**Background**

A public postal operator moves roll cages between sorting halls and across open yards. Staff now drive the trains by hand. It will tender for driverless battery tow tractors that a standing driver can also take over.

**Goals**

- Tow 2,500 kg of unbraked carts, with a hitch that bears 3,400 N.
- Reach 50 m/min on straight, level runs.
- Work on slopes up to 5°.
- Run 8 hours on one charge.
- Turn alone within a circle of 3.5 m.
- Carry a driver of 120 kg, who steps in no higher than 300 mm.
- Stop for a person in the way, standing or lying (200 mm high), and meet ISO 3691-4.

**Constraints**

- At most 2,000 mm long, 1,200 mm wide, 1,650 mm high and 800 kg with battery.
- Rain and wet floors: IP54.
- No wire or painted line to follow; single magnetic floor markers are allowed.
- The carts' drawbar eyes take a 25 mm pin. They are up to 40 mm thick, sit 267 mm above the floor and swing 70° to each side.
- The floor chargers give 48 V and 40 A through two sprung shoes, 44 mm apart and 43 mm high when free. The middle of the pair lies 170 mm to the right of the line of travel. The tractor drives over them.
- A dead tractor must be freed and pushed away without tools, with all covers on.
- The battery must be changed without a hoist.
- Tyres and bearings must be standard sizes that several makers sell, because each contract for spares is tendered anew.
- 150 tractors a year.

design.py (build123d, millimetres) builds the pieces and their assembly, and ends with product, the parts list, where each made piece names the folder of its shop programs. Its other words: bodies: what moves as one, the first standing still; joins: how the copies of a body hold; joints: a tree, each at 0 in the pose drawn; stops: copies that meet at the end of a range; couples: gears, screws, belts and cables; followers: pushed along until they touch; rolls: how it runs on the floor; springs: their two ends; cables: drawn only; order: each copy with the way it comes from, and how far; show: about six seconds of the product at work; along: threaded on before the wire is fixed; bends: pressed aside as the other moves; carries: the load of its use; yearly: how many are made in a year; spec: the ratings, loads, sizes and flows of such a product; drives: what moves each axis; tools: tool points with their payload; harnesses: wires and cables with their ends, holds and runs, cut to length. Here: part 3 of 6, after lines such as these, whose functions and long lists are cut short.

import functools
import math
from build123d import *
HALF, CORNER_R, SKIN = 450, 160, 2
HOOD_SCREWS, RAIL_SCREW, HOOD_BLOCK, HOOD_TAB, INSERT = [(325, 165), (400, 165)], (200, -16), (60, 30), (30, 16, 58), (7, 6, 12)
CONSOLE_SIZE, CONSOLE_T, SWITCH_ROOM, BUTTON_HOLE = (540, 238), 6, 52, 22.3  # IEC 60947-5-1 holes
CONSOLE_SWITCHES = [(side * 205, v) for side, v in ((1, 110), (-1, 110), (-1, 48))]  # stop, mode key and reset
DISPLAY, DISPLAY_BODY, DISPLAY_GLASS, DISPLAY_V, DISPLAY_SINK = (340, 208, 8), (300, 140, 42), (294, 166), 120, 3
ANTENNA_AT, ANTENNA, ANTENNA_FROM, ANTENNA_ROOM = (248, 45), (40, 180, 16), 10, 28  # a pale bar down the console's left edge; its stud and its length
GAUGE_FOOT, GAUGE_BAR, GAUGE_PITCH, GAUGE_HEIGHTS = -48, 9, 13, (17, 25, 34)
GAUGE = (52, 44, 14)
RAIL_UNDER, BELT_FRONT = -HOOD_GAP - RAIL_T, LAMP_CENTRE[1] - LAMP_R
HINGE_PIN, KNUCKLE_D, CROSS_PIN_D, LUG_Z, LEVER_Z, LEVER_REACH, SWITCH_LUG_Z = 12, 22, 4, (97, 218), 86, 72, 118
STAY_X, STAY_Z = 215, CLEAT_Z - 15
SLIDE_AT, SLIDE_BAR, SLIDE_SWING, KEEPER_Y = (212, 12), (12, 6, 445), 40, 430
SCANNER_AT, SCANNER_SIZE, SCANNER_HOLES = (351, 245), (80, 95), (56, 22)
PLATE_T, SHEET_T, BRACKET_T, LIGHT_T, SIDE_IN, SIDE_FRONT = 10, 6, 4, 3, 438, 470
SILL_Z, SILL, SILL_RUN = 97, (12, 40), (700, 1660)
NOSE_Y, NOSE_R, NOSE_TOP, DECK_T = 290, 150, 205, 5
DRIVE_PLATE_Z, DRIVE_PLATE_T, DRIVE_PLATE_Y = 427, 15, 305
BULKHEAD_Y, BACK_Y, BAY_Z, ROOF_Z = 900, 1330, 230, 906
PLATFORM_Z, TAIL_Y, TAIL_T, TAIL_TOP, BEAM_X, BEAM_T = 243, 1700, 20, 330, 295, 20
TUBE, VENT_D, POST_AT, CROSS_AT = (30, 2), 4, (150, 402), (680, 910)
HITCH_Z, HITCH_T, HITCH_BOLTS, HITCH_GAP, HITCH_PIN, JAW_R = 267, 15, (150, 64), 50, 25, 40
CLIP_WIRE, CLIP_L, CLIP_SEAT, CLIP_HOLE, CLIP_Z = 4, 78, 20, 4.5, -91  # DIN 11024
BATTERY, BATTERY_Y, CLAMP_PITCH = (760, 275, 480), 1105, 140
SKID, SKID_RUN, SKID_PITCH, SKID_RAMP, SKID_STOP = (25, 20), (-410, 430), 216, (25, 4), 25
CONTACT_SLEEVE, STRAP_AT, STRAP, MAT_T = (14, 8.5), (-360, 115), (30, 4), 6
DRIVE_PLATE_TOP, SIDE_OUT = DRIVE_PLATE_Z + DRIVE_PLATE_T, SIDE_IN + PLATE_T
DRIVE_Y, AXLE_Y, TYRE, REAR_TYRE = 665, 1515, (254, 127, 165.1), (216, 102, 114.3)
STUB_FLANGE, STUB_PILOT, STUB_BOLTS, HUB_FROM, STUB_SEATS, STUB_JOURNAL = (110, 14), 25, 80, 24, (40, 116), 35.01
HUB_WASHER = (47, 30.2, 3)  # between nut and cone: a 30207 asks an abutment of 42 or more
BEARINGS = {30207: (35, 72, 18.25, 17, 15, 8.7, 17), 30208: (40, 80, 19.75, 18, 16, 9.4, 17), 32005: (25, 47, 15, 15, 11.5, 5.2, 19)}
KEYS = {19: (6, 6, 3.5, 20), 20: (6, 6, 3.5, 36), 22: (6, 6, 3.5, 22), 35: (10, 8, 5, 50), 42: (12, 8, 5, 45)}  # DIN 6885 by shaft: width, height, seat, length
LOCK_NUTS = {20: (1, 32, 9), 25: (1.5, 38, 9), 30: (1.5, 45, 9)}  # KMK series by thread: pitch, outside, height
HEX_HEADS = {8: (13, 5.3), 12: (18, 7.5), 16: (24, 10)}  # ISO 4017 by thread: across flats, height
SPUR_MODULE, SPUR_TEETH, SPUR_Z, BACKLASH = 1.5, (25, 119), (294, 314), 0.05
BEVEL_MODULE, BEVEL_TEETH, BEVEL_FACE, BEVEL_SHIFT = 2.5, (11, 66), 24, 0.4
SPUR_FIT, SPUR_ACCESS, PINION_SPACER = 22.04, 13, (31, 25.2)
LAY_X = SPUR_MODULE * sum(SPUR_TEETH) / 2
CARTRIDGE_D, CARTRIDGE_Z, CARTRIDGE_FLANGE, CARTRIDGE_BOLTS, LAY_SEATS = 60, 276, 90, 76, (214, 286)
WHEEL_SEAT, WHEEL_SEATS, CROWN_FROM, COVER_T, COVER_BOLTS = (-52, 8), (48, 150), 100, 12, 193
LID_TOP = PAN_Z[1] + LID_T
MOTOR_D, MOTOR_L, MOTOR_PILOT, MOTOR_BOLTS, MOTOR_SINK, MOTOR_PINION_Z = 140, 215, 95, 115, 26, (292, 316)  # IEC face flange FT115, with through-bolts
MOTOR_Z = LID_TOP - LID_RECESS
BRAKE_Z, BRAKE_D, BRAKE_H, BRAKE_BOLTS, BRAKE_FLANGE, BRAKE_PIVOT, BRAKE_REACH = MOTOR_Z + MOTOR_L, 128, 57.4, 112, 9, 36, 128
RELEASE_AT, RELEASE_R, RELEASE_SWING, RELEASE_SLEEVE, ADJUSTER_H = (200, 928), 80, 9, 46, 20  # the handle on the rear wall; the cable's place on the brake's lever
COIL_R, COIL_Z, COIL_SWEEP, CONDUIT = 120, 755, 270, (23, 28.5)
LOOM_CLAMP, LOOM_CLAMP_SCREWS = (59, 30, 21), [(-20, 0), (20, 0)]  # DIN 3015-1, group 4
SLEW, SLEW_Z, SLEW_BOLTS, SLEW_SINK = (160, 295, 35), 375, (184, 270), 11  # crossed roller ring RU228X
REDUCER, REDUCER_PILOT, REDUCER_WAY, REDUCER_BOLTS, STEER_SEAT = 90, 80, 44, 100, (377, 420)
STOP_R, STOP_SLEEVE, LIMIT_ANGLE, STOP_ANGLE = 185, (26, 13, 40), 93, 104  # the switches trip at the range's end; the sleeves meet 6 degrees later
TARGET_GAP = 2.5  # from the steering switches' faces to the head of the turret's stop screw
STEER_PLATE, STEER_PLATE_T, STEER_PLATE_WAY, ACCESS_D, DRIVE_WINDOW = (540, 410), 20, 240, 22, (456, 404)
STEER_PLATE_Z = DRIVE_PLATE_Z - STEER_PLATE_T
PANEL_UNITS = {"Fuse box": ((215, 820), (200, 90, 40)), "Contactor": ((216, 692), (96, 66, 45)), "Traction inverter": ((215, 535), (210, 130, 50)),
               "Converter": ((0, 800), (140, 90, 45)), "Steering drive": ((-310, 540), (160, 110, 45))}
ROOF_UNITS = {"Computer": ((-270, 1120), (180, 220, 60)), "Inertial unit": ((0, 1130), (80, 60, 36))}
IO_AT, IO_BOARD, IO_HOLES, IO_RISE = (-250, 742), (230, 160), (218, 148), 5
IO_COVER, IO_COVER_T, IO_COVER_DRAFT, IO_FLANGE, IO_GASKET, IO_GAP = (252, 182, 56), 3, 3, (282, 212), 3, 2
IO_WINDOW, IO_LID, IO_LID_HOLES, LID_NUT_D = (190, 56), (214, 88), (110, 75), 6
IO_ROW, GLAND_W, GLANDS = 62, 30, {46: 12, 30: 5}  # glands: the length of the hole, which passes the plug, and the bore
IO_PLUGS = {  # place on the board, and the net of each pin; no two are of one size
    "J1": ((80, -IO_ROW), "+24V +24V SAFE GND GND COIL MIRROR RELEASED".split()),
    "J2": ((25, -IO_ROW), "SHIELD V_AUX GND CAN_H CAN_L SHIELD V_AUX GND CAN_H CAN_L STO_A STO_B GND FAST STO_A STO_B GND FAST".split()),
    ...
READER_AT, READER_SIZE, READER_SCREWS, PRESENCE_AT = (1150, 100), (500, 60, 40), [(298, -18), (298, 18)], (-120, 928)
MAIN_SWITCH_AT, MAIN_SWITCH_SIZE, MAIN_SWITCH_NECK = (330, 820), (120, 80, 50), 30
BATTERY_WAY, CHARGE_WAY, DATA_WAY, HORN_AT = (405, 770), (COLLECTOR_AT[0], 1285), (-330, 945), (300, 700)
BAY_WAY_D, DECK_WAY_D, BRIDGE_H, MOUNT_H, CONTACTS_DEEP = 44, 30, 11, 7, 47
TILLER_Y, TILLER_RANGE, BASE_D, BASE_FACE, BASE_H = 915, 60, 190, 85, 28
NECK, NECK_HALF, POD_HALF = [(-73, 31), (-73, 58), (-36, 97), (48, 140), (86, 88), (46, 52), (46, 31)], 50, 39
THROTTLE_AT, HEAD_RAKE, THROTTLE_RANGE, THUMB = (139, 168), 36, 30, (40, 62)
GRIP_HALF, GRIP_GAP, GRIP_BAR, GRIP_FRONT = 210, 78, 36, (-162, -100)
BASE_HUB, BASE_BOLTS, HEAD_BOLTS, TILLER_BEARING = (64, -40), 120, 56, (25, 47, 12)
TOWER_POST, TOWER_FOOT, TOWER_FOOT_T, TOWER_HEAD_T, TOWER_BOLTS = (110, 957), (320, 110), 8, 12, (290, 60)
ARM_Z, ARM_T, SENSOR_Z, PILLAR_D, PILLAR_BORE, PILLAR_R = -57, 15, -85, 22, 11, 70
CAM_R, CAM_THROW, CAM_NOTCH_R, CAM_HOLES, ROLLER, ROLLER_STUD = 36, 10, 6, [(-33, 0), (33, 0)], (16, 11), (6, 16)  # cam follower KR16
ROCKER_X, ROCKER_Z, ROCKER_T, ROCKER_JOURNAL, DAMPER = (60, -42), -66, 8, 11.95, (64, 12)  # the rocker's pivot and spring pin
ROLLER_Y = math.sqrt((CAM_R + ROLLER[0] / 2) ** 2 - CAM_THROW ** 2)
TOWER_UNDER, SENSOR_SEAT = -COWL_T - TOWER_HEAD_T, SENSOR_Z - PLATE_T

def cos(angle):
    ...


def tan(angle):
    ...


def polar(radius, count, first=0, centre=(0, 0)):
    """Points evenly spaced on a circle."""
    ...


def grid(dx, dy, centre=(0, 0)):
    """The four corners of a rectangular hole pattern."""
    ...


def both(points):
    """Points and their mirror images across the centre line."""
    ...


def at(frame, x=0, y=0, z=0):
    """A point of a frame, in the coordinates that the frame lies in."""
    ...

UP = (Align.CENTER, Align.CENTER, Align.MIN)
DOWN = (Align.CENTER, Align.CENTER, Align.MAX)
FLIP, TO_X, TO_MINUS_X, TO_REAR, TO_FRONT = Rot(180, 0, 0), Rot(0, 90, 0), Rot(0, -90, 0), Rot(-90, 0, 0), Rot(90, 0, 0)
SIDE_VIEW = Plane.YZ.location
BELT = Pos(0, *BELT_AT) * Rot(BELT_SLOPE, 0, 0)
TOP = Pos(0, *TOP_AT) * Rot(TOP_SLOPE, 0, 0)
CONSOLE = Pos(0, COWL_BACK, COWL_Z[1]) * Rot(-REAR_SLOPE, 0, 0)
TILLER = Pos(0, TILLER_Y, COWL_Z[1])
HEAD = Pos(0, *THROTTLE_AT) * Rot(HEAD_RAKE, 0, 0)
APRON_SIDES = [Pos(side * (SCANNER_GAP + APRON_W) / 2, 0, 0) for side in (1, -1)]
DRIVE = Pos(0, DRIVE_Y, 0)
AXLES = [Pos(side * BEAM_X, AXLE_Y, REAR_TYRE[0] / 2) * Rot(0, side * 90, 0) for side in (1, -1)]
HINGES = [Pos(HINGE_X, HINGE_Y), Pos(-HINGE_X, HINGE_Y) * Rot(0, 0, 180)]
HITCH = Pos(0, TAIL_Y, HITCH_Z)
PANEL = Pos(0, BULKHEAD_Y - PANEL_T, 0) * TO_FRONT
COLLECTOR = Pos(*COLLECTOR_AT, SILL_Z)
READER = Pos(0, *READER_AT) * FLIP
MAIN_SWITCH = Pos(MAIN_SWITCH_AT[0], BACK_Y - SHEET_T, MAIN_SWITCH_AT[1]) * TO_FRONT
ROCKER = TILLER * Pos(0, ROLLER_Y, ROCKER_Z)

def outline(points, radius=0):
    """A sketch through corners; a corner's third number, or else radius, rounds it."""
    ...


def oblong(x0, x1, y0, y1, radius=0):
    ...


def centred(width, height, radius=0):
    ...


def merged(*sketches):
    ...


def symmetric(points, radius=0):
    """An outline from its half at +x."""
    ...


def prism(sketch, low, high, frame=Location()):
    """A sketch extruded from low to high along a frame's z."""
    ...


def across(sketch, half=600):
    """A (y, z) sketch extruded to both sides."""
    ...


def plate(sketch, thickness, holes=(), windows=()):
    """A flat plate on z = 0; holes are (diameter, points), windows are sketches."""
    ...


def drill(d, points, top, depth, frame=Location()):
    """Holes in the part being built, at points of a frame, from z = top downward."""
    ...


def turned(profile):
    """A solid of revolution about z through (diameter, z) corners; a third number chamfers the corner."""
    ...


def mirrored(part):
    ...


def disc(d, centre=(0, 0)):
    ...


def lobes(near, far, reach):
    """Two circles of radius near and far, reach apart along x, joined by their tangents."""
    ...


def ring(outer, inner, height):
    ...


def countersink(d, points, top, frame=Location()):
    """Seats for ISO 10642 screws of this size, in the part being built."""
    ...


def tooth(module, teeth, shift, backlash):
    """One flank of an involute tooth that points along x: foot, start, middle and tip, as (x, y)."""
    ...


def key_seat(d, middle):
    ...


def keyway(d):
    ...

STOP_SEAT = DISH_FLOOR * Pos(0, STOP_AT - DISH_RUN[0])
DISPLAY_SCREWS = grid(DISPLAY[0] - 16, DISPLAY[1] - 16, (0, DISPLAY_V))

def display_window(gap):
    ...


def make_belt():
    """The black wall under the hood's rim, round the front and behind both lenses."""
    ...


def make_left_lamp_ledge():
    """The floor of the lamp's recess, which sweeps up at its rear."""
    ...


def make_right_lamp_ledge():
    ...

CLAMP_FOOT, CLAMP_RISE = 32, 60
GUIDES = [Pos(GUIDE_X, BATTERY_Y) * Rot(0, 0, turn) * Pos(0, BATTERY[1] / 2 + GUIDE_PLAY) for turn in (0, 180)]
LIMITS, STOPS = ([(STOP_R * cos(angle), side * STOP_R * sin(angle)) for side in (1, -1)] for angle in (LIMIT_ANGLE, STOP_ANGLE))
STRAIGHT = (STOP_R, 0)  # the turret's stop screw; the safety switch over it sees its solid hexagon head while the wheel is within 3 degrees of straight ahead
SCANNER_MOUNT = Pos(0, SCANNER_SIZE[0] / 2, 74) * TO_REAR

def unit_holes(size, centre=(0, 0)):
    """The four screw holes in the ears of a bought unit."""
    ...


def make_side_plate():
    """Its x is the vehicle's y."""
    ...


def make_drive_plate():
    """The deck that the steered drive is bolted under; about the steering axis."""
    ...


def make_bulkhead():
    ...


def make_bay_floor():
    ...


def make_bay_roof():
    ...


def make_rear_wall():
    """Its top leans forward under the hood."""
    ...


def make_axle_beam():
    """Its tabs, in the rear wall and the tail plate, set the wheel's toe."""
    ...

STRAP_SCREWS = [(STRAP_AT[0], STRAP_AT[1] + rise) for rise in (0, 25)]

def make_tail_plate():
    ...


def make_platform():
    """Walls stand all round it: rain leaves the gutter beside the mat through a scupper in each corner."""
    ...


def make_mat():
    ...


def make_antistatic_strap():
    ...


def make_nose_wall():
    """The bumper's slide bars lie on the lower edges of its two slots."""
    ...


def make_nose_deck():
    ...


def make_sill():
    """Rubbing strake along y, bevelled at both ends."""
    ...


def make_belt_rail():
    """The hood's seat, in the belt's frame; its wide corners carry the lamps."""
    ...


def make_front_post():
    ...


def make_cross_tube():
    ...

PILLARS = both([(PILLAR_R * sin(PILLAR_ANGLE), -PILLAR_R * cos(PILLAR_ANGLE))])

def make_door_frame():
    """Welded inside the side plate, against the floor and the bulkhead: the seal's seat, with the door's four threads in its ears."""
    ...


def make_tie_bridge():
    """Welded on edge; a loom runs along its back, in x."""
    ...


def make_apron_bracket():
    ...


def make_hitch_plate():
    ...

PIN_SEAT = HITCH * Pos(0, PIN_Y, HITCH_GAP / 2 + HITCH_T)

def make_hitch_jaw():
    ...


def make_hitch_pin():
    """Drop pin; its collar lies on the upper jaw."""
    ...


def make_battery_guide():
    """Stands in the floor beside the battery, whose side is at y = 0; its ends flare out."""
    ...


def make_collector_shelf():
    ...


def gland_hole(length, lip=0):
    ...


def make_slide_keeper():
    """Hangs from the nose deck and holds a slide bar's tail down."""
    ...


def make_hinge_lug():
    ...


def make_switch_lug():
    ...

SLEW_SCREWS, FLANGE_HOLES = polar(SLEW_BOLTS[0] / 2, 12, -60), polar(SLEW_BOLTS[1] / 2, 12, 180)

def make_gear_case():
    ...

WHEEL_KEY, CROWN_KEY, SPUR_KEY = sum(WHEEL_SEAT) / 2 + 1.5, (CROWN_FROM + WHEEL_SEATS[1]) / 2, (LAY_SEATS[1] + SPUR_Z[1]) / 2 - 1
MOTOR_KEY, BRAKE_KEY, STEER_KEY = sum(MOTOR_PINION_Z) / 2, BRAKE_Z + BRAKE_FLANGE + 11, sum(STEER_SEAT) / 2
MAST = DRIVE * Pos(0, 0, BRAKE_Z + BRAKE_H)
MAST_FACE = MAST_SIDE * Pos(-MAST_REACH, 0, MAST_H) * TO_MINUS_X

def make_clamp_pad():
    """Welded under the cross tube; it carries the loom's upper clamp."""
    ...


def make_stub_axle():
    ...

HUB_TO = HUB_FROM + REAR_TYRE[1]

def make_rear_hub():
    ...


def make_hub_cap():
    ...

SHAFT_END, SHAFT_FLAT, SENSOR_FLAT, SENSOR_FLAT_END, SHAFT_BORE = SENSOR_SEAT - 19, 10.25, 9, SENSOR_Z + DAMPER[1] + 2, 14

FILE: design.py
def make_tiller_shaft():
    """Hollow, for the head's wires. Its flange takes the head's three M8 screws."""
    seat = NECK[0][1]
    with BuildPart() as shaft:
        add(turned([(SHAFT_BORE, SHAFT_END, 1), (20, SHAFT_END, 0.5), (20, ARM_Z - 10), (25, ARM_Z - 10, 1.2), (25, BASE_H), (31, BASE_H), (31, seat), (80, seat),
                    (80, seat + 8, 0.5), (SHAFT_BORE, seat + 8, 1)]))
        drill(9, polar(HEAD_BOLTS / 2, 3), seat + 8, 8)
        countersink(8, polar(HEAD_BOLTS / 2, 3), -seat, FLIP)
        with PolarLocations(0, 2):
            add(prism(oblong(-15, 15, SHAFT_FLAT, 15), SHAFT_END, ARM_Z + ARM_T + 1), mode=Mode.SUBTRACT)
        add(prism(oblong(-15, 15, SENSOR_FLAT, 15), SHAFT_END, SENSOR_FLAT_END), mode=Mode.SUBTRACT)
    return shaft.part


def tiller_arm_outline():
    """A heart cam of two eccentric circles, with its notch behind and the stop finger in front."""
    with BuildSketch() as shape:
        with Locations(*both([(CAM_THROW, 0)])):
            Circle(CAM_R)
        add(oblong(-8, 8, -PILLAR_R - 6, 0, 3))
        fillet(shape.vertices().filter_by(lambda v: abs(v.X) < 9 and abs(v.Y) < CAM_R), CAM_NOTCH_R)
    return shape.sketch


def make_tiller_arm():
    """On the shaft's two flats. The sprung roller holds it in the notch with 1.6 N m, and the finger meets the two stop pillars."""
    with BuildPart() as arm:
        with BuildSketch():
            add(tiller_arm_outline())
            Circle(12.7, mode=Mode.SUBTRACT)
            with PolarLocations(SHAFT_FLAT + 0.15, 2, 90):
                Rectangle(4, 20, align=(Align.MIN, Align.CENTER))
        extrude(amount=ARM_T)
        drill(6.6, CAM_HOLES, ARM_T, ARM_T)
    return arm.part


def make_centring_rocker():
    """About the roller's stud."""
    pivot, pin = ROCKER_X
    return plate(Pos(pin, 0) * lobes(8, 13, pivot - pin), ROCKER_T, [(6, [(0, 0), (pin, 0)]), (HINGE_PIN + 2, [(pivot, 0)])])


POST_TOP = ROCKER_T + 0.3


def make_rocker_post():
    """z = 0 is the rocker's underside."""
    foot = SENSOR_Z - ROCKER_Z
    return turned([(6.6, foot), (20, foot), (20, -1), (ROCKER_JOURNAL, -1), (ROCKER_JOURNAL, POST_TOP, 0.5), (6.6, POST_TOP)])


def make_tiller_pillar():
    return ring(PILLAR_D, PILLAR_BORE, TOWER_UNDER - SENSOR_Z)


SENSOR_SCREWS, DAMPER_SCREWS = [(0, -30), (0, 30)], polar(DAMPER[0] / 2 + 6, 2, 50)
SPRING_D, SPRING_WIRE, SPRING_COILS, SPRING_FREE, SPRING_FITTED, SPRING_HOOK, SPRING_Z = 14, 2, 31, 88, 120, 3.2, SENSOR_Z + 9
SPRING_TO = (ROCKER_X[1], ROLLER_Y + SPRING_HOOK, SPRING_Z)
SPRING_FROM = (ROCKER_X[1], SPRING_TO[1] - SPRING_FITTED, SPRING_Z)
SPRING_PINS = [(ROCKER_X[1], ROLLER_Y), (ROCKER_X[1], SPRING_FROM[1] + SPRING_HOOK)]


def make_sensor_plate():
    return plate(outline([(-56, -84), (-30, -84), (86, -30), (72, 56), (-14, 44), (-86, -6)], 8), PLATE_T,
                 [(PILLAR_BORE, PILLARS), (24, [(0, 0)]), (4, SENSOR_SCREWS + DAMPER_SCREWS), (6.01, SPRING_PINS[1:]), (6, [(ROCKER_X[0], ROLLER_Y)])])


def make_centring_spring():
    return ring(SPRING_D, SPRING_D - 2 * SPRING_WIRE, SPRING_FITTED)


# ---------------------------------------------------------------- standard parts

def hexagon(flats):
    with BuildSketch() as shape:
        RegularPolygon(flats / 2, 6, major_radius=False)
    return shape.sketch


def socket_screw(d, length, head, key):
    """A shank under a turned head with a hexagon socket."""
    top = head[-1][1]
    with BuildPart() as screw:
        add(turned([(0, -length), (d, -length, d / 10), *head, (0, top)]))
        add(prism(hexagon(key), top - 0.4 * d, top), mode=Mode.SUBTRACT)
    return screw.part


@functools.cache
def cap_screw(d, length):
    head, key = {3: (5.5, 2.5), 4: (7, 3), 5: (8.5, 4), 6: (10, 5), 8: (13, 6), 10: (16, 8), 12: (18, 10)}[d]
    return socket_screw(d, length, [(d, 0), (head, 0), (head, d, d / 10)], key)


@functools.cache
def button_screw(d, length):
    return socket_screw(d, length, [(d, 0), (1.75 * d, 0), (1.75 * d, 0.1 * d), (1.4 * d, 0.36 * d), (0.85 * d, 0.55 * d)], {4: 2.5, 6: 4}[d])


@functools.cache
def countersunk_screw(d, length):
    return socket_screw(d, length, [(d, -0.62 * d), (2.24 * d, 0)], {5: 3, 6: 4, 8: 5}[d])


def screw_plug(d, length):
    return socket_screw(d, length, [(d, 0), (d + 4.5, 0), (d + 4.5, 3)], d / 2)


@functools.cache
def hex_bolt(d, length):
    flats, height = HEX_HEADS[d]
    with BuildPart() as bolt:
        add(turned([(0, -length), (d, -length, 0.6), (d, 0), (0, 0)]))
        add(plate(hexagon(flats), height))
    return bolt.part


@functools.cache
def nut(d, flats, height):
    return plate(hexagon(flats), height, [(d, [(0, 0)])])


@functools.cache
def lock_nut(d):
    _, outside, height = LOCK_NUTS[d]
    with BuildPart() as body:
        add(turned([(d, 0), (outside - 6, 0), (outside, 2), (outside, height), (d, height)]))
        with PolarLocations(outside / 2, 4):
            Box(4, 5, 3 * height, mode=Mode.SUBTRACT)
    return body.part


def dowel(d, length):
    return turned([(0, 0), (d, 0, d / 12), (d, length, d / 12), (0, length)])


def make_spring_pin():
    """Its neck, at z = 0, takes the spring's hook."""
    return turned([(0, -6), (6, -6, 0.5), (6, -2), (4.4, -1.2), (4.4, 1.2), (6.05, 2), (6.05, 19, 0.5), (0, 19)])


def make_hitch_clip():
    """Its straight leg lies along x; the wavy one springs round the pin."""
    grip, loop, bend, y = (CLIP_SEAT + CLIP_WIRE) / 2 + 0.05, 2.4 * CLIP_WIRE, 2 * CLIP_WIRE, 3.2 * CLIP_WIRE
    x = math.sqrt((grip + bend) ** 2 - y ** 2)
    back = -x - math.sqrt((bend + loop) ** 2 - (y - loop) ** 2)
    f, g, tip = loop / (loop + bend), grip / (grip + bend), CLIP_L + back - loop - CLIP_WIRE / 2
    with BuildPart() as clip:
        with BuildLine() as wire:
            run = Line((tip, 0), (back, 0))
            for point in ((back - f * (x + back), loop + f * (y - loop)), (-g * x, g * y), (g * x, g * y), (x + 0.77 * bend, y - 0.64 * bend)):
                run = TangentArc(run @ 1, point, tangent=run % 1)
        with BuildSketch(Plane.YZ.offset(tip)):
            Circle(CLIP_WIRE / 2)
        sweep(path=wire.line)
    return clip.part


def parallel_key(d):
    with BuildPart() as key:
        with BuildSketch():
            SlotOverall(KEYS[d][3], KEYS[d][0])
        extrude(amount=KEYS[d][1])
    return key.part


def raceway(size, z):
    """The diameter of a taper roller bearing's outer raceway, z from the cup's back."""
    bore, outside, width, _, _, roller, _ = BEARINGS[size]
    return (bore + outside) / 2 + roller + 2 * (z - width / 2) * tan(14)


@functools.cache
def bearing_cup(size):
    _, outside, _, _, cup, _, _ = BEARINGS[size]
    return turned([(raceway(size, 0) + 0.08, 0), (outside, 0, 0.8), (outside, cup), (raceway(size, cup) + 0.08, cup)])


@functools.cache
def bearing_cone(size):
    bore, _, width, cone, _, roller, count = BEARINGS[size]
    track = 2 * roller / cos(14) - 1
    with BuildPart() as body:
        add(turned([(bore, width - cone), (raceway(size, width - cone) - track + 1, width - cone), (raceway(size, width - 2) - track, width - 2),
                    (raceway(size, width) - 1.7 * roller, width - 2), (raceway(size, width) - 1.7 * roller, width), (bore, width, 0.8)]))
        with PolarLocations(raceway(size, width / 2) / 2 - roller / 2 / cos(14), count):
            with Locations(Pos(0, 0, width / 2) * Rot(0, 14, 0)):
                Cylinder(roller / 2, 0.6 * cone)
    return body.part


def shaft_seal(d, outside, width):
    """Its open side is at z = width."""
    return turned([(d + 1, 0), (outside, 0), (outside, width), (outside - 4, width), (outside - 4, 2), (d + 5, 2), (d + 5, width - 1), (d, width - 1), (d, width - 2)])


def o_ring(bore, cord):
    with BuildPart() as body:
        Torus((bore + cord) / 2, cord / 2)
    return body.part


def make_hood_insert():
    outside, bore, length = INSERT
    return turned([(bore, -length), (outside, -length), (outside, 0), (bore, 0)])


def make_tie_mount():
    return across(symmetric([(12.5, 0), (12.5, 2), (5, 2), (5, MOUNT_H)]), 12.5)


def make_access_plug():
    d = ACCESS_D
    return turned([(d - 4, -10), (d + 0.3, -10, 1), (d + 0.3, -2), (d, -1), (d, 0), (d + 3, 0), (d + 3, 2, 1), (0, 2), (0, 0), (d - 4, 0)])


def grommet(hole, t, bore):
    lip = hole + 4
    return turned([(bore, -4, 1), (lip, -4, 1.5), (lip, 0), (hole, 0), (hole, t), (lip, t), (lip, t + 4, 1.5), (bore, t + 4, 1)])


def make_large_gland():
    """An oval grommet, slit like the round ones."""
    length = max(GLANDS)
    with BuildPart() as gland:
        for lip, low, high in ((2, -4, 0), (0, 0, IO_COVER_T), (2, IO_COVER_T, IO_COVER_T + 4)):
            add(prism(gland_hole(length, lip), low, high))
        drill(GLANDS[length], [(0, 0)], IO_COVER_T + 4, IO_COVER_T + 8)
        levels = gland.edges().group_by(Axis.Z)
        chamfer(levels[0] + levels[-1], 1)
    return gland.part


def make_io_lid_nut():
    """A rivet nut as set; z = 0 is the cover's outer face."""
    d, t = LID_NUT_D, IO_COVER_T
    return turned([(4, -8), (d, -8), (d, -t), (d + 0.04, -t), (d + 0.04, 0), (d + 2, 0), (d + 2, IO_GAP), (4, IO_GAP)])


@functools.cache
def make_loom_clamp():
    """One half of a block clamp, with its back on z = 0; the conduit runs along y."""
    length, width, height = LOOM_CLAMP
    with BuildPart() as half:
        add(plate(centred(length, width, 3), height, [(6.6, LOOM_CLAMP_SCREWS)]))
        drill(CONDUIT[1], [(0, height)], width, 2 * width, TO_FRONT)
    return half.part


@functools.cache
def make_terminal_boot():
    """Pushed onto a stud; it covers the nut, and the lug that leaves along x."""
    with BuildPart() as boot:
        add(plate(merged(disc(19), oblong(0, 20, -7.5, 7.5)), 19))
        add(plate(merged(disc(16), oblong(0, 21, -6, 6)), 13), mode=Mode.SUBTRACT)
        drill(5.8, [(0, 0)], 16, 4)
    return boot.part


def tyre_band(size):
    _, width, bore = size
    return turned([(bore, -width / 2, 1), (bore + 12, -width / 2), (bore + 12, width / 2), (bore, width / 2, 1)])


def tyre_tread(size):
    d, width, bore = size
    return turned([(bore + 12, -width / 2), (d, 5 - width / 2, 4), (d, width / 2 - 5, 4), (bore + 12, width / 2)])


@functools.cache
def make_hinge_bush():
    return turned([(HINGE_PIN, -8), (HINGE_PIN + 2.05, -8, 0.3), (HINGE_PIN + 2.05, 0), (20, 0), (20, 1), (HINGE_PIN, 1)])


@functools.cache
def rivet(grip):
    return turned([(0, -grip - 2.4), (4.6, -grip - 1.7), (7, -grip), (4, -grip), (4, 0), (7, 0), (4.6, 1.7), (0, 2.4)])


# ---------------------------------------------------------------- bought units

def bevel_teeth(teeth, mate, shift, first):
    """Adds straight bevel teeth about z to the part being built, with the apex at the origin. Gives the root cone's (diameter, z) at toe and heel."""
    angle, reach = math.degrees(math.atan2(teeth, mate)), BEVEL_MODULE * math.hypot(teeth, mate) / 2
    flank = [(x - reach * tan(angle), y) for x, y in tooth(BEVEL_MODULE, teeth / cos(angle), shift, 0.15)]
    other, root = [(x, -y) for x, y in flank], BEVEL_MODULE * (shift - 1.25)
    shares = (1 - BEVEL_FACE / reach, 1)
    with BuildPart() as one:
        for share in shares:
            with BuildSketch(Plane(Rot(0, angle, 0)).offset(reach * share)):
                with BuildLine():
                    for side in (flank, other):
                        ThreePointArc(*[Vector(p) * share for p in side[1:]])
                    Polyline(*[Vector(p) * share for p in (flank[1], (root - 0.6, flank[0][1]), (root - 0.6, other[0][1]), other[1])])
                    Line(Vector(flank[3]) * share, Vector(other[3]) * share)
                make_face()
        loft(ruled=True)
    with PolarLocations(0, teeth, first):
        add(one.part)
    return [(2 * x, z) for x, _, z in (at(Rot(0, angle, 0), root * s, 0, reach * s) for s in (shares[0] - 0.005, 1.005))]


def make_bevel_pinion():
    """Cut on its shaft; z = 0 is the wheel's axis."""
    low, high, top = (z - TYRE[0] / 2 for z in (*LAY_SEATS, SPUR_Z[1]))
    with BuildPart() as pinion:
        toe, heel = bevel_teeth(*BEVEL_TEETH, BEVEL_SHIFT, 0)
        add(turned([(0, toe[1]), toe, heel, (heel[0], low - 2.5), (32, low - 2.5), (32, low), (25.01, low), (25.01, high - 1, 0.5), (SPUR_FIT, high - 1),
                    (SPUR_FIT, top - 1, 0.5), (20, top - 1), (20, top + 9.5, 0.5), (0, top + 9.5)]))
        key_seat(22, SPUR_KEY - TYRE[0] / 2)
    return pinion.part


def make_crown_wheel():
    """z = 0 is the pinion's axis."""
    start, end = CROWN_FROM - LAY_X, WHEEL_SEATS[1] - LAY_X
    with BuildPart() as wheel:
        toe, heel = bevel_teeth(*BEVEL_TEETH[::-1], -BEVEL_SHIFT, 180 / BEVEL_TEETH[1])
        add(turned([(42, start, 0.5), (64, start), (64, 17), (toe[0] - 4, 17), toe, heel, (heel[0] - 3, 29), (64, 29), (54, end), (42, end, 0.5)]))
        keyway(42)
    return wheel.part


SLEW_TRACK = [(227.5, SLEW[2] / 2 - 10), (247.5, SLEW[2] / 2), (227.5, SLEW[2] / 2 + 10)]


def make_slewing_outer_ring():
    _, outside, height = SLEW
    with BuildPart() as body:
        add(turned([(227.7, 0), *[(d + 0.2, z) for d, z in SLEW_TRACK], (227.7, height), (outside, height, 1), (outside, 0, 1)]))
        drill(11, FLANGE_HOLES, height, height)
        drill(17.5, FLANGE_HOLES, SLEW_SINK, SLEW_SINK)
    return body.part


def make_slewing_inner_ring():
    bore, _, height = SLEW
    with BuildPart() as body:
        add(turned([(227.5, 0), *SLEW_TRACK, (227.5, height), (bore, height, 1), (bore, 0, 1)]))
        drill(11, SLEW_SCREWS, height, height)
        drill(17.5, SLEW_SCREWS, height, SLEW_SINK)
    return body.part


MOTOR_LEADS, ENCODER_LEADS, BRAKE_LEADS = (Rot(0, 0, a) * Pos(r, 0, z) for a, r, z in ((75, 76, BRAKE_Z - 10), (105, 76, BRAKE_Z - 10), (150, 70, BRAKE_Z + BRAKE_H - 8)))


def make_traction_motor():
    low, high, d = MOTOR_Z, BRAKE_Z, MOTOR_D
    with BuildPart() as motor:
        add(turned([(25.1, low - 3), (MOTOR_PILOT, low - 3, 0.5), (MOTOR_PILOT, low), (d, low, 1), (d, high, 2), (25.1, high), (25.1, high - 45), (77, high - 45),
                    (77, low + 30), (25.1, low + 30)]))
        with Locations((0, 0, low + 45)), PolarLocations(d / 2, 24, 7.5):
            Box(8, 9, MOTOR_L - 105, align=UP, mode=Mode.SUBTRACT)
        with Locations(MOTOR_LEADS * Pos(-5, 0)):
            Box(24, 30, 40, align=DOWN)
        with Locations(ENCODER_LEADS * Pos(-4, 0)):
            Box(22, 20, 24, align=DOWN)
        drill(9, polar(MOTOR_BOLTS / 2, 4, 45), high, MOTOR_L)
        drill(14, polar(MOTOR_BOLTS / 2, 4, 45), high, MOTOR_SINK)
        drill(6, polar(BRAKE_BOLTS / 2, 3, 90), high, 16)
    return motor.part


def make_traction_rotor():
    (start, shoulder), end = MOTOR_PINION_Z, BRAKE_KEY + 13
    with BuildPart() as rotor:
        add(turned([(6, start + 0.5), (18.98, start + 0.5, 0.5), (18.98, shoulder), (25, shoulder), (25, MOTOR_Z + 30.1), (76, MOTOR_Z + 30.1), (76, BRAKE_Z - 45.1),
                    (25, BRAKE_Z - 45.1), (25, BRAKE_Z + 0.1), (18.98, BRAKE_Z + 0.1), (18.98, end, 0.5), (0, end), (0, start + 17), (6, start + 17)]))
        key_seat(19, MOTOR_KEY)
        key_seat(19, BRAKE_KEY)
    return rotor.part

def make_brake():
    """Steel friction flange, three sleeves, armature plate and magnet body; the disc runs between the flange and the armature."""
    armature = BRAKE_FLANGE + 9.2
    with BuildPart() as brake:
        add(ring(BRAKE_D, 40, BRAKE_FLANGE))
        with PolarLocations(BRAKE_BOLTS / 2, 3, 90):
            Cylinder(5, armature + 1, align=UP)
        add(turned([(36, armature), (BRAKE_D - 1, armature), (BRAKE_D - 1, armature + 7), (BRAKE_D, armature + 7), (BRAKE_D, BRAKE_H, 1.5), (36, BRAKE_H)]))
        with Locations(Pos(0, 0, -BRAKE_Z) * BRAKE_LEADS * Pos(-2, 0)):
            Box(14, 14, 14, align=DOWN)
        drill(6.4, polar(BRAKE_BOLTS / 2, 3, 90), BRAKE_H, BRAKE_H)
        for side in (TO_X, TO_MINUS_X):
            drill(8.1, [(0, 0)], BRAKE_D / 2, 8, Pos(0, 0, BRAKE_PIVOT) * side)
    return brake.part


def make_brake_lever():
    """Hand release: a yoke on two pins, which lifts the armature while the release cable, through its stem, holds it up."""
    r = BRAKE_D / 2 + 3
    with BuildPart() as lever:
        with BuildSketch():
            Circle(r + 3)
            Circle(r, mode=Mode.SUBTRACT)
            add(oblong(-100, 100, 8, 100), mode=Mode.SUBTRACT)
        extrude(amount=7, both=True)
        for side in (TO_X, TO_MINUS_X):
            add(prism(disc(8), BRAKE_D / 2 - 7.9, r + 1, side))
        with Locations(TO_FRONT):
            add(turned([(0, r + 1), (10, r + 1), (10, BRAKE_REACH - 30), (20, BRAKE_REACH - 30, 2), (20, BRAKE_REACH, 4), (0, BRAKE_REACH)]))
        drill(2.5, [(0, -RELEASE_R)], 6, 12)
    return lever.part


def make_release_sleeve():
    """The release cable's panel end; z = 0 is the rear wall's outer face."""
    return turned([(0, -RELEASE_SLEEVE), (10, -RELEASE_SLEEVE, 1), (10, -16), (12, -16, 0.5), (12, 0), (22, 0), (22, 6, 1), (7.1, 6), (7.1, -36), (0, -36)])


def make_release_handle():
    """Its toothed stem stays out on the sleeve's ratchet until it is twisted back."""
    with BuildPart() as handle:
        add(turned([(0, -35.9), (7, -35.9), (7, 6), (14, 6), (14, 30), (0, 30)]))
        add(prism(centred(70, 16, 7), 26, 40))
        fillet(handle.edges().group_by(Axis.Z)[-1], 4)
    return handle.part


def make_release_adjuster():
    """The sheath's end turns freely in its socket."""
    return turned([(2.5, -SHEET_T), (6, -SHEET_T, 0.5), (6, 0), (10, 0), (10, ADJUSTER_H, 0.5), (5.2, ADJUSTER_H), (5.2, ADJUSTER_H - 8), (2.5, ADJUSTER_H - 8)])


def make_brake_disc():
    """z = 0 is the face of the brake's flange."""
    with BuildPart() as rotor:
        add(turned([(19, 0.1), (100, 0.1), (100, 9.1), (34, 9.1), (34, 21), (19, 21)]))
        keyway(19)
    return rotor.part


SERVO_SOCKETS = {"power": (Pos(-42, 0, 185) * TO_MINUS_X, 17), "encoder": (Pos(-42, 0, 228) * TO_MINUS_X, 12)}


def sockets(places):
    """Adds round sockets, given by their mouths, to the unit being built."""
    for mouth, d in places:
        with Locations(mouth):
            Cylinder(d / 2, 14, align=DOWN)


def make_steering_gearmotor():
    """Planetary reducer, servo motor and encoder cap."""
    with BuildPart() as unit:
        add(plate(centred(REDUCER, REDUCER, 12), 10, [(6.6, polar(REDUCER_BOLTS / 2, 4, 45))]))
        add(turned([(0, -3), (REDUCER_PILOT, -3, 0.5), (REDUCER_PILOT, 92, 3), (0, 92)]))
        for side, low, high in ((62, 92, 115), (60, 115, 208), (56, 208, 245)):
            add(prism(centred(side, side, 9), low, high))
        sockets(SERVO_SOCKETS.values())
        add(turned([(0, -3), (28.1, -3), (28.1, 14.9), (50.2, 14.9), (50.2, 30.1), (0, 30.1)]), mode=Mode.SUBTRACT)
    return unit.part


def make_steering_output():
    start, shoulder = (z - DRIVE_PLATE_Z for z in STEER_SEAT)
    with BuildPart() as shaft:
        add(turned([(6, start + 0.5), (19.98, start + 0.5, 0.5), (19.98, shoulder), (28, shoulder), (28, 15), (50, 15), (50, 30), (0, 30), (0, start + 17),
                    (6, start + 17)]))
        key_seat(20, STEER_KEY - DRIVE_PLATE_Z)
    return shaft.part


# Studs are (x, y) on a unit's face and the angle at which the cable leaves; sockets are mouth and diameter.
STUDS = {"Fuse box": {"in+": (72, 26, 0), "in-": (72, -4, 0), "converter+": (-74, -28, -90), "converter-": (-54, -28, -90), "steering-": (-34, -28, -90),
                      "steering+": (-14, -28, -90), "traction+": (16, -28, -90), "traction-": (48, -28, -90)},
         "Contactor": {"1": (15, 16, 90), "2": (15, -16, -90), "3": (-15, 16, 90), "4": (-15, -16, -90)},
         "Traction inverter": {"U": (-76, 45, 90), "V": (-52, 45, 90), "W": (-28, 45, 90), "B+": (16, 45, 90), "B-": (66, 45, 90)},
         "Main switch": {"in+": (18, -18, -90), "in-": (-18, -18, -90), "out+": (18, 18, 90), "out-": (-18, 18, 90)}}
SOCKETS = {"Contactor": {"coil": (Pos(-44, 0, 28) * TO_MINUS_X, 12)},
           "Traction inverter": {"encoder": (Pos(-60, -10, 62), 12), "bus": (Pos(-103, -20, 28) * TO_MINUS_X, 12), "enable": (Pos(-103, -45, 28) * TO_MINUS_X, 8)},
           "Converter": {"in": (Pos(25, -57, 24) * TO_FRONT, 14), "out": (Pos(-25, -57, 24) * TO_FRONT, 14)},
           "Steering drive": {"supply": (Pos(78, 20, 26) * TO_X, 17), "motor": (Pos(-40, -25, 57), 17), "encoder": (Pos(-40, 22, 57), 12), "bus": (Pos(30, 30, 57), 12),
                              "enable": (Pos(54, 30, 57), 8)},
           "Computer": {"bus": (Pos(40, -122, 32) * TO_FRONT, 12), "gauge": (Pos(0, -122, 40) * TO_FRONT, 8), "reader": (Pos(-60, -60, 72), 12),
                        "battery": (Pos(-30, -60, 72), 12), "gyro": (Pos(88, 78, 20) * TO_X, 12), "display": (Pos(88, -40, 40) * TO_X, 12), "radio": (Pos(88, -75, 40) * TO_X, 8)},
           "Inertial unit": {"data": (Pos(0, 42, 20) * TO_REAR, 12)},
           "Marker reader": {"data": (Pos(-222, 42, 14) * TO_REAR, 12)}}


def electric_unit(name, size):
    """A sealed case on a base plate with two ears."""
    w, h, deep = size
    with BuildPart() as unit:
        add(plate(centred(w - 28, h, 6), deep))
        chamfer(unit.edges().group_by(Axis.Z)[-1], 2)
        add(plate(centred(w, h, 6), 5, [(5.5, unit_holes(size))]))
        sockets(SOCKETS.get(name, {}).values())
        for x, y, _ in STUDS.get(name, {}).values():
            with Locations((x, y, deep)):
                Cylinder(7.5, 4, align=UP)
                Cylinder(3, 16, align=UP)
    return unit.part


def make_main_switch():
    """Its neck goes out through the rear wall."""
    with BuildPart() as switch:
        add(electric_unit("Main switch", MAIN_SWITCH_SIZE))
        add(prism(disc(MAIN_SWITCH_NECK), -SHEET_T - 2, 0))
        drill(12.1, [(0, 0)], 12, 30)
    return switch.part


def make_main_switch_handle():
    """z = 0 is the end of the switch's neck."""
    with BuildPart() as handle:
        add(turned([(0, -19.9), (12, -19.9), (12, 0), (56, 0), (56, 7, 2), (0, 7)]))
        add(plate(centred(14, 66, 6), 28))
    return handle.part


BATTERY_SOCKETS = {"power": Pos(MAIN_SWITCH_AT[0], -20, BATTERY[2] + 18) * TO_REAR, "charge": Pos(CHARGE_WAY[0], 70, BATTERY[2] + 18) * TO_REAR,
                   "data": Pos(-300, -40, BATTERY[2] + 18) * TO_FRONT}
BATTERY_ENDS = [Rot(0, 0, -90 * side) * Pos(0, BATTERY[0] / 2, -SKID[1]) for side in (1, -1)]
BATTERY_SCREWS = [end * Pos(x, 0, z) * TO_REAR for end in BATTERY_ENDS for x, z in both([(CLAMP_PITCH / 2 - 30, CLAMP_RISE)])]


def make_battery():
    """Its left end has a pull handle, and two lugs that meet the skids' stops early if it is put in the wrong way round."""
    end = BATTERY[0] / 2
    with BuildPart() as battery:
        add(plate(centred(*BATTERY[:2], 8), BATTERY[2] - 12))
        add(plate(centred(BATTERY[0] - 8, BATTERY[1] - 8, 8), BATTERY[2]))
        for mouth, width in zip(BATTERY_SOCKETS.values(), (60, 42, 24)):
            with Locations(mouth):
                Box(width, 36, 50, align=DOWN)
        with Locations(*[(end, side * SKID_PITCH / 2, 2) for side in (1, -1)]):
            Box(30, 20, 20, align=UP)
        with Locations((end, 0, BATTERY[2] / 3)):
            add(plate(centred(80, 140, 16), 16, windows=[centred(60, 120, 6)]))
        with Locations(*BATTERY_SCREWS):
            Cylinder(4, 15, align=DOWN, mode=Mode.SUBTRACT)
    return battery.part


def make_scanner():
    """Hangs head down: cap, conical window, then the case."""
    side, height = SCANNER_SIZE
    with BuildPart() as scanner:
        add(turned([(0, 0), (30, 0), (36, 4), (side - 2, 4, 2), (side - 2, 15), (56, 17), (side - 6, 58), (0, 58)]))
        add(prism(symmetric([(side / 2, -side / 2, 28), (side / 2, side / 2, 4)]), 56, height))
        add(prism(oblong(-24, 24, 24, side / 2), 4, 58))
        sockets([(Pos(0, 0, height + 12), 12)])
        drill(5, grid(*SCANNER_HOLES), 0, 10, SCANNER_MOUNT)
    return scanner.part


@functools.cache
def barrel_sensor(d, length):
    """Its sensing face is z = 0, and its tail is an M12 socket."""
    return turned([(0, 0), (d, 0, 0.5), (d, length - 10), (10.8, length - 10), (10.8, length), (0, length)])


def make_horn():
    with BuildPart() as horn:
        add(plate(oblong(-12, 12, -40, 12, 4), 3, [(6.6, [(0, 0)])]))
        add(plate(oblong(-12, 12, -40, -37), 55))
        with Locations(Pos(0, -38, 55) * TO_FRONT):
            add(turned([(0, -8), (40, -8, 3), (40, 14), (90, 20), (90, 28, 2), (50, 34), (0, 34)]))
    return horn.part


DISPLAY_SOCKET = Pos(-60, DISPLAY_V, -DISPLAY_BODY[2] - 12) * FLIP


def make_display():
    w, h, t = DISPLAY
    with BuildPart() as display:
        add(plate(Pos(0, DISPLAY_V) * centred(w, h, 8), t, [(4.5, DISPLAY_SCREWS)]))
        drill(8, DISPLAY_SCREWS, t, DISPLAY_SINK)
        add(prism(display_window(0), -DISPLAY_BODY[2], 0))
        add(make_display_glass(1), mode=Mode.SUBTRACT)
        sockets([(DISPLAY_SOCKET, 12)])
    return display.part


def make_display_glass(room=0):
    return prism(Pos(0, DISPLAY_V) * centred(*(size + 2 * room for size in DISPLAY_GLASS)), DISPLAY[2] - 2, DISPLAY[2])


GAUGE_LEAD = Pos(0, GAUGE_HEIGHTS[2] / 2, -GAUGE[2]) * FLIP


def make_charge_gauge():
    return prism(centred(*GAUGE[:2], 4), -GAUGE[2], 0, GAUGE_LEAD)


def make_antenna():
    """It lies on the console plate, and its upper end looks over the cowl's ridge."""
    width, length, height = ANTENNA
    with BuildPart() as antenna:
        add(plate(Pos(0, ANTENNA_FROM + length / 2 - ANTENNA_AT[1]) * centred(width, length, 4), height))
        fillet(antenna.edges().group_by(Axis.Z)[-1], 2)
        add(turned([(0, -16), (12, -16, 0.5), (12, 0), (0, 0)]))
    return antenna.part


@functools.cache
def make_button_body():
    return turned([(0, -13), (22, -13), (22, 0), (29.5, 0), (29.5, 11, 1), (18.2, 11), (18.2, 5), (0, 5)])


@functools.cache
def make_stop_head():
    return turned([(0, 10), (18, 10), (18, 16), (36, 16), (36, 23), (40, 25), (40, 39, 3), (0, 39)])


def make_reset_head():
    return turned([(0, 8), (18, 8), (18, 12, 0.5), (0, 12)])


def make_switch_key():
    with BuildPart() as key:
        add(prism(disc(18.2), 5, 13))
        add(across(symmetric([(4, 13), (4, 18), (12, 22, 3), (12, 42, 8)]), 1.2))
    return key.part


@functools.cache
def make_contact_blocks():
    with BuildPart() as blocks:
        add(prism(centred(29.5, 29.5, 2), -19, -13))
        with Locations(*both([(5, 0, -19)])):
            Box(9.7, 38, CONTACTS_DEEP - 19, align=DOWN)
    return blocks.part


NECK_FACE = Pos(0, *NECK[2]) * Rot(math.degrees(math.atan2(NECK[3][1] - NECK[2][1], NECK[3][0] - NECK[2][0])), 0, 0)
POD_FROM, POD_TOP = -90, 31


@functools.cache
def make_tiller_neck():
    seat = NECK[0][1]
    with BuildPart() as neck:
        add(across(outline(NECK), NECK_HALF))
        split(bisect_by=Plane(HEAD * Pos(0, POD_FROM - 0.2) * TO_FRONT))
        fillet(neck.edges().filter_by(lambda e: abs(e.center().X) > 1 and e.center().Z > seat + 1), 2)
        drill(80.2, [(0, 0)], seat + 8, 8)
        drill(8, polar(HEAD_BOLTS / 2, 3), seat + 24, 16)
    return neck.part


def make_tiller_pod():
    """The grey centre of the head, in the head's frame; it flares out to the neck."""
    with BuildPart() as pod:
        add(across(outline([(POD_FROM - 0.2, POD_TOP), (55, POD_TOP, 8), (52, -16, 20), (12, -42, 25), (POD_FROM - 0.2, -33)]), NECK_HALF))
        add(prism(symmetric([(NECK_HALF - 1, POD_FROM - 1), (POD_HALF, -52, 60), (POD_HALF, 60)]), -60, 60), mode=Mode.INTERSECT)
        drill(12.1, [(0, 0)], 60, 120, SIDE_VIEW)
    return pod.part


@functools.cache
def make_left_grip():
    """An open loop, thick at the neck and slim at the thumb."""
    half, inner = GRIP_BAR / 2, GRIP_HALF - GRIP_BAR - 2
    loop = [(NECK_HALF, GRIP_FRONT[0]), (GRIP_HALF, GRIP_FRONT[0] + 8, 88), (GRIP_HALF, half, 48), (GRIP_GAP, half - 2), (GRIP_GAP, -half),
            (inner, -half, 14), (inner, GRIP_FRONT[1] - 12, 48), (NECK_HALF, GRIP_FRONT[1])]
    with BuildPart() as grip:
        add(prism(outline(loop), -60, 16))
        split(bisect_by=Plane(Pos(0, 0, -17) * Rot(9, 0, 0)))
        fillet(grip.edges().filter_by(Axis.Z, reverse=True).filter_by(lambda e: e.center().X > GRIP_GAP + 1), 10)
    return grip.part


def make_right_grip():
    return mirrored(make_left_grip())


def make_throttle():
    """Two thumb wheels on one shaft, about z."""
    d, reach = THUMB
    side = [(12, POD_HALF + 0.3), (d, POD_HALF + 0.3), (d, reach, 2), (0, reach)]
    return turned(side + [(p[0], -p[1], *p[2:]) for p in reversed(side)])


@functools.cache
def make_tiller_key():
    return plate(centred(56, 19, 2), 2)


def rotor_hub(height, play=0):
    """The outside of a hollow-shaft unit's rotor, whose collar runs in the housing."""
    low, high = height / 2 - 2 - play / 2, height / 2 + 2 + play / 2
    return turned([(0, 0), (30 + play, 0), (30 + play, low), (40 + play, low), (40 + play, high), (30 + play, high), (30 + play, height), (0, height)])


def keyed_rotor(height):
    """Slips onto the tiller shaft's end, whose flat turns it."""
    with BuildPart() as rotor:
        add(rotor_hub(height))
        with BuildSketch():
            Circle(10.03)
            add(oblong(-6, 6, SENSOR_FLAT + 0.03, 12), mode=Mode.SUBTRACT)
        extrude(amount=height, mode=Mode.SUBTRACT)
    return rotor.part


ANGLE_H, ANGLE_SOCKET = 16, Pos(-36, 0, 6) * TO_MINUS_X


def make_angle_sensor():
    with BuildPart() as sensor:
        add(plate(disc(48), ANGLE_H))
        add(prism(centred(14, 72, 5), ANGLE_H - 6, ANGLE_H))
        sockets([(ANGLE_SOCKET, 8)])
        add(rotor_hub(ANGLE_H, 0.1), mode=Mode.SUBTRACT)
        drill(4.5, SENSOR_SCREWS, ANGLE_H, 6)
    return sensor.part


def make_damper():
    d, height = DAMPER
    with BuildPart() as damper:
        add(plate(disc(d), height))
        add(plate(merged(disc(d), *[disc(16, p) for p in DAMPER_SCREWS]), SKIN, [(4.5, DAMPER_SCREWS)]))
        add(rotor_hub(height, 0.1), mode=Mode.SUBTRACT)
    return damper.part


def make_roller_stud():
    (d, length), width = ROLLER_STUD, ROLLER[1]
    return turned([(0, -length), (d, -length, 0.5), (d, 0), (12, 0), (12, 0.55), (9, 0.55), (9, width + 0.65), (12, width + 0.65), (12, width + 1.2), (0, width + 1.2)])


# ---------------------------------------------------------------- assembly

def spread(frame, points, z, part, turn=Location()):
    """Copies of a part at points of a frame."""
    return [frame * Pos(x, y, z) * turn * part for x, y in points]


def hands(thickness):
    """The places of a plate as drawn, and turned over to the other side."""
    return [HERE, Pos(0, 0, thickness) * OVER]


def sides(x, thickness):
    """The places of a plate drawn in side view whose outer faces lie at x and -x."""
    return [Pos(x - thickness, 0, 0) * SIDE_VIEW, Pos(-x, 0, 0) * SIDE_VIEW]


HERE, OVER = Location(), Rot(0, 180, 0)
DOORS = [Pos(SIDE_OUT, 0, 0) * SIDE_VIEW, Pos(-SIDE_OUT, 0, 0) * SIDE_VIEW * OVER]
ANTENNA_SEAT = CONSOLE * Pos(*ANTENNA_AT, CONSOLE_T)
BUTTONS = [TOP * STOP_SEAT, *[CONSOLE * Pos(x, y, CONSOLE_T) for x, y in CONSOLE_SWITCHES]]  # front stop, rear stop, mode key, reset
UNITS = {**{name: PANEL * Pos(*centre) for name, (centre, _) in PANEL_UNITS.items()}, **{name: Pos(*centre, ROOF_Z) for name, (centre, _) in ROOF_UNITS.items()},
         "Marker reader": READER, "Main switch": MAIN_SWITCH}
UNIT_SIZES = {**{name: size for name, (_, size) in (PANEL_UNITS | ROOF_UNITS).items()}, "Marker reader": READER_SIZE, "Main switch": MAIN_SWITCH_SIZE}
STUD_SEATS = {(name, which): UNITS[name] * Pos(x, y, UNIT_SIZES[name][2]) * Rot(0, 0, angle) for name in STUDS for which, (x, y, angle) in STUDS[name].items()}
IO_BOX = PANEL * Pos(*IO_AT, IO_GAP)
IO_TOP = IO_BOX * Pos(0, 0, IO_COVER[2])
GLAND_SEATS = {ref: IO_TOP * Pos(*place, -IO_COVER_T) for ref, (place, _) in IO_PLUGS.items()}
BRAKE_SEAT, ANGLE_SEAT, SWITCH_NECK = DRIVE * Pos(0, 0, BRAKE_Z), TILLER * Pos(0, 0, SENSOR_SEAT - ANGLE_H), MAIN_SWITCH * Pos(0, 0, -SHEET_T - 2) * FLIP
ROCKER_PIVOT = ROCKER * Pos(ROCKER_X[0], 0)
SWITCH_L, PRESENCE_L = 60, 54
TARGET_Z = LID_TOP + STOP_SLEEVE[2] + HEX_HEADS[12][1]
STEERING_SWITCHES = [(DRIVE * Pos(*p), TARGET_Z + TARGET_GAP, STEER_PLATE_Z, DRIVE_PLATE_Z) for p in (*LIMITS, STRAIGHT)]  # place, face, and the plate's two sides
BUMPER_SWITCHES = [(hinge * Pos(-LEVER_REACH, 0), LEVER_Z + BRACKET_T + 2, SWITCH_LUG_Z, SWITCH_LUG_Z + BRACKET_T) for hinge in HINGES]
SWITCHES = [*STEERING_SWITCHES[:2], *BUMPER_SWITCHES, STEERING_SWITCHES[2]]
PRESENCE = Pos(PRESENCE_AT[0], BACK_Y, PRESENCE_AT[1]) * TO_FRONT
RELEASE, ADJUSTER = Pos(RELEASE_AT[0], BACK_Y, RELEASE_AT[1]) * TO_REAR, MAST * Pos(0, -RELEASE_R, SHEET_T)
LOOM_SEATS = [MAST * MAST_FACE, Pos(COIL_R, *CROSS_AT) * FLIP * Pos(0, 0, TUBE[0] / 2 + PLATE_T)]
ALONG_Y, UPRIGHT, ON_TUBE = Rot(0, 0, 90), Rot(0, -90, 0), Pos(0, 0, TUBE[0] / 2)
BRIDGES = {  # the piece that each cable-tie bridge is welded to, and its place
    **{name: ("Drive plate-1", Pos(x, y, DRIVE_PLATE_TOP) * Rot(0, 0, turn)) for name, x, y, turn in (
        ("rear", -390, 745, 90), ("right", -320, 640, 90), ("front right", -150, 445, 0), ("front left", 150, 445, 0), ("left", 300, 530, 90), ("limit", -205, 876, 0))},
    "roof": ("Bay roof-1", Pos(-190, 925, ROOF_Z) * ALONG_Y), "presence": ("Bay roof-1", Pos(PRESENCE_AT[0], 1140, ROOF_Z) * ALONG_Y),
    **{name: ("Bulkhead-1", Pos(DATA_WAY[0], BULKHEAD_Y + PLATE_T, z) * UPRIGHT * TO_REAR) for name, z in (("bay low", 380), ("bay high", 670))},
    **{name: ("Rear wall-1", Pos(x, BACK_Y - SHEET_T, z) * UPRIGHT * TO_FRONT) for name, x, z in (("charge low", CHARGE_WAY[0], 355), ("charge high", CHARGE_WAY[0] + 70, 565))},
    "main": ("Bay roof-1", Pos(360, 1130, ROOF_Z - SHEET_T) * FLIP * ALONG_Y),
    "battery": ("Side plate-1", Pos(SIDE_IN, 870, BATTERY_WAY[1]) * TO_MINUS_X * ALONG_Y), "side": ("Side plate-2", Pos(-SIDE_IN, 860, 590) * TO_X),
    **{name: ("Cross tube-1", Pos(x, *CROSS_AT) * FLIP * ON_TUBE * ALONG_Y) for name, x in (("gauge", -150), ("lamps", -260))},
    "brake": ("Cross tube-1", Pos(-80, *CROSS_AT) * TO_REAR * ON_TUBE), "release tube": ("Cross tube-1", Pos(0, *CROSS_AT) * UPRIGHT * TO_REAR * ON_TUBE),
    "release roof": ("Bay roof-1", Pos(RELEASE_AT[0], 1080, ROOF_Z) * ALONG_Y),
    "scanner side": ("Side plate-2", Pos(-SIDE_IN, 662, 680) * TO_X * ALONG_Y), "scanner post": ("Front post-2", Pos(-POST_AT[0], POST_AT[1], 580) * TO_REAR * ON_TUBE),
    **{f"post {n}": (f"Front post-{n}", Pos(*p, 850) * TO_REAR * ON_TUBE) for n, p in enumerate(both([POST_AT]), 1)},
    **{name: ("Tower post-1", Pos(*TOWER_POST, z) * TO_REAR * ON_TUBE) for name, z in (("stop", 1100), ("antenna", 1040))},
    **{f"stay {side}": ("Nose wall-1", Pos(side * STAY_X, NOSE_Y, STAY_Z) * TO_FRONT * ALONG_Y) for side in (1, -1)}}
MOUNTS = {name: PANEL * Pos(x, z) * Rot(0, 0, turn) for name, x, z, turn in (
    ("steering near", 70, 605, 0), ("steering far", -90, 580, 0), ("converter", 95, 715, 60), ("control", -80, 655, -30), ("coil", 30, 640, 0), ("bus", -10, 510, 0))}
BAY_WAYS = [Pos(BATTERY_WAY[0], BULKHEAD_Y, BATTERY_WAY[1]) * TO_REAR, *[Pos(*p, BAY_Z - PLATE_T) for p in (CHARGE_WAY, DATA_WAY)]]

if __name__ == "__main__":
    assembly = Compound(children=[
        # The welded frame
        Pos(0, BULKHEAD_Y + PLATE_T, 0) * TO_FRONT * make_bulkhead(),  # Bulkhead-1
        *[place * make_side_plate() for place in sides(SIDE_OUT, PLATE_T)],  # Side plate
        DRIVE * Pos(0, 0, DRIVE_PLATE_Z) * make_drive_plate(),  # Drive plate-1
        Pos(0, 0, BAY_Z - PLATE_T) * make_bay_floor(),  # Bay floor-1
        Pos(0, 0, ROOF_Z - SHEET_T) * make_bay_roof(),  # Bay roof-1
        HERE * make_rear_wall(),  # Rear wall-1
        *[place * make_axle_beam() for place in sides(BEAM_X, BEAM_T)],  # Axle beam
        Pos(0, TAIL_Y, 0) * TO_FRONT * make_tail_plate(),  # Tail plate-1
        Pos(0, 0, PLATFORM_Z - PLATE_T) * make_platform(),  # Platform-1
        HERE * make_nose_wall(),  # Nose wall-1
        HERE * make_nose_deck(),  # Nose deck-1
        *[Pos(side * (SIDE_OUT + SILL[0] / 2), sum(SILL_RUN) / 2, SILL_Z + SILL[1] / 2) * Rot(0, 0, 90 - 90 * side) * make_sill() for side in (1, -1)],  # Sill
        BELT * Pos(0, 0, RAIL_UNDER) * make_belt_rail(),  # Belt rail-1
        BELT * make_belt(),  # Belt-1
        BELT * make_left_lamp_ledge(),  # Left lamp ledge-1
        BELT * make_right_lamp_ledge(),  # Right lamp ledge-1
        *spread(HERE, both([POST_AT]), DRIVE_PLATE_TOP, make_front_post()),  # Front post
        Pos(-SIDE_IN, *CROSS_AT) * TO_X * make_cross_tube(),  # Cross tube-1
        LOOM_SEATS[1] * Pos(0, 0, -PLATE_T) * make_clamp_pad(),  # Clamp pad-1
        *[place * make_door_frame() for place in sides(SIDE_IN, SHEET_T)],  # Door frame
        *[Pos(0, 0, BAY_Z) * place * make_battery_guide() for place in GUIDES],  # Battery guide
        *spread(HERE, both([(SLIDE_AT[0], KEEPER_Y + SHEET_T)]), 0, make_slide_keeper(), TO_FRONT),  # Slide keeper
        *[place * make_tie_bridge() for _, place in BRIDGES.values()],  # Tie bridge
        *[side * make_apron_bracket() for side in APRON_SIDES],  # Apron bracket
        *[hinge * Pos(0, 0, z + PLATE_T / 2) * turn * Pos(0, 0, -PLATE_T / 2) * make_hinge_lug() for hinge, turn in zip(HINGES, (HERE, FLIP)) for z in LUG_Z],  # Hinge lug
        *[hinge * Pos(0, 0, SWITCH_LUG_Z) * make_switch_lug() for hinge in HINGES],  # Switch lug
        COLLECTOR * make_collector_shelf(),  # Collector shelf-1
        # Rear wheels, hitch and platform
        *[axle * make_stub_axle() for axle in AXLES],  # Stub axle
        *[s for axle in AXLES for s in spread(axle, polar(STUB_BOLTS / 2, 4, 45), -BEAM_T, cap_screw(12, 35), FLIP)],  # Axle screw
        *[axle * make_rear_hub() for axle in AXLES],  # Rear hub
        *[axle * Pos(0, 0, z) * turn * Pos(0, 0, -BEARINGS[30207][2]) * bearing_cup(30207) for axle in AXLES for z, turn in zip(STUB_SEATS, (FLIP, HERE))],  # Hub bearing cup
        *[axle * Pos(0, 0, z) * turn * Pos(0, 0, -BEARINGS[30207][2]) * bearing_cone(30207) for axle in AXLES for z, turn in zip(STUB_SEATS, (FLIP, HERE))],  # Hub bearing cone
        *[axle * Pos(0, 0, HUB_FROM + 1) * shaft_seal(50, 72, 8) for axle in AXLES],  # Hub seal
        *[axle * Pos(0, 0, STUB_SEATS[1]) * ring(*HUB_WASHER) for axle in AXLES],  # Hub washer
        *[axle * Pos(0, 0, STUB_SEATS[1] + HUB_WASHER[2]) * lock_nut(30) for axle in AXLES],  # Hub nut
        *[axle * Pos(0, 0, HUB_TO) * make_hub_cap() for axle in AXLES],  # Hub cap
        *[axle * Pos(0, 0, (HUB_FROM + HUB_TO) / 2) * tyre_band(REAR_TYRE) for axle in AXLES],  # Rear tyre band
        *[axle * Pos(0, 0, (HUB_FROM + HUB_TO) / 2) * tyre_tread(REAR_TYRE) for axle in AXLES],  # Rear tyre
        HITCH * TO_REAR * make_hitch_plate(),  # Hitch plate-1
        *[HITCH * Pos(0, 0, z) * make_hitch_jaw() for z in (HITCH_GAP / 2, -HITCH_GAP / 2 - HITCH_T)],  # Hitch jaw
        PIN_SEAT * make_hitch_pin(),  # Hitch pin-1
        PIN_SEAT * Pos(0, 0, CLIP_Z) * make_hitch_clip(),  # Hitch clip-1
        *spread(HITCH * TO_REAR, grid(*HITCH_BOLTS), HITCH_T, ring(30, 17, 3)),  # Hitch washer
        *spread(HITCH * TO_REAR, grid(*HITCH_BOLTS), HITCH_T + 3, hex_bolt(16, 35)),  # Hitch bolt
        Pos(0, 0, PLATFORM_Z) * make_mat(),  # Mat-1
        Pos(0, TAIL_Y + STRAP[1], 0) * TO_FRONT * make_antistatic_strap(),  # Antistatic strap-1
        *[Pos(x, TAIL_Y + STRAP[1], z) * TO_REAR * ring(18, 6.4, 1.6) for x, z in STRAP_SCREWS],  # Strap washer
        *[Pos(x, TAIL_Y + STRAP[1] + 1.6, z) * TO_REAR * button_screw(6, 16) for x, z in STRAP_SCREWS],  # Strap screw
        # The steered drive
        DRIVE * make_gear_case(),  # Gear case-1
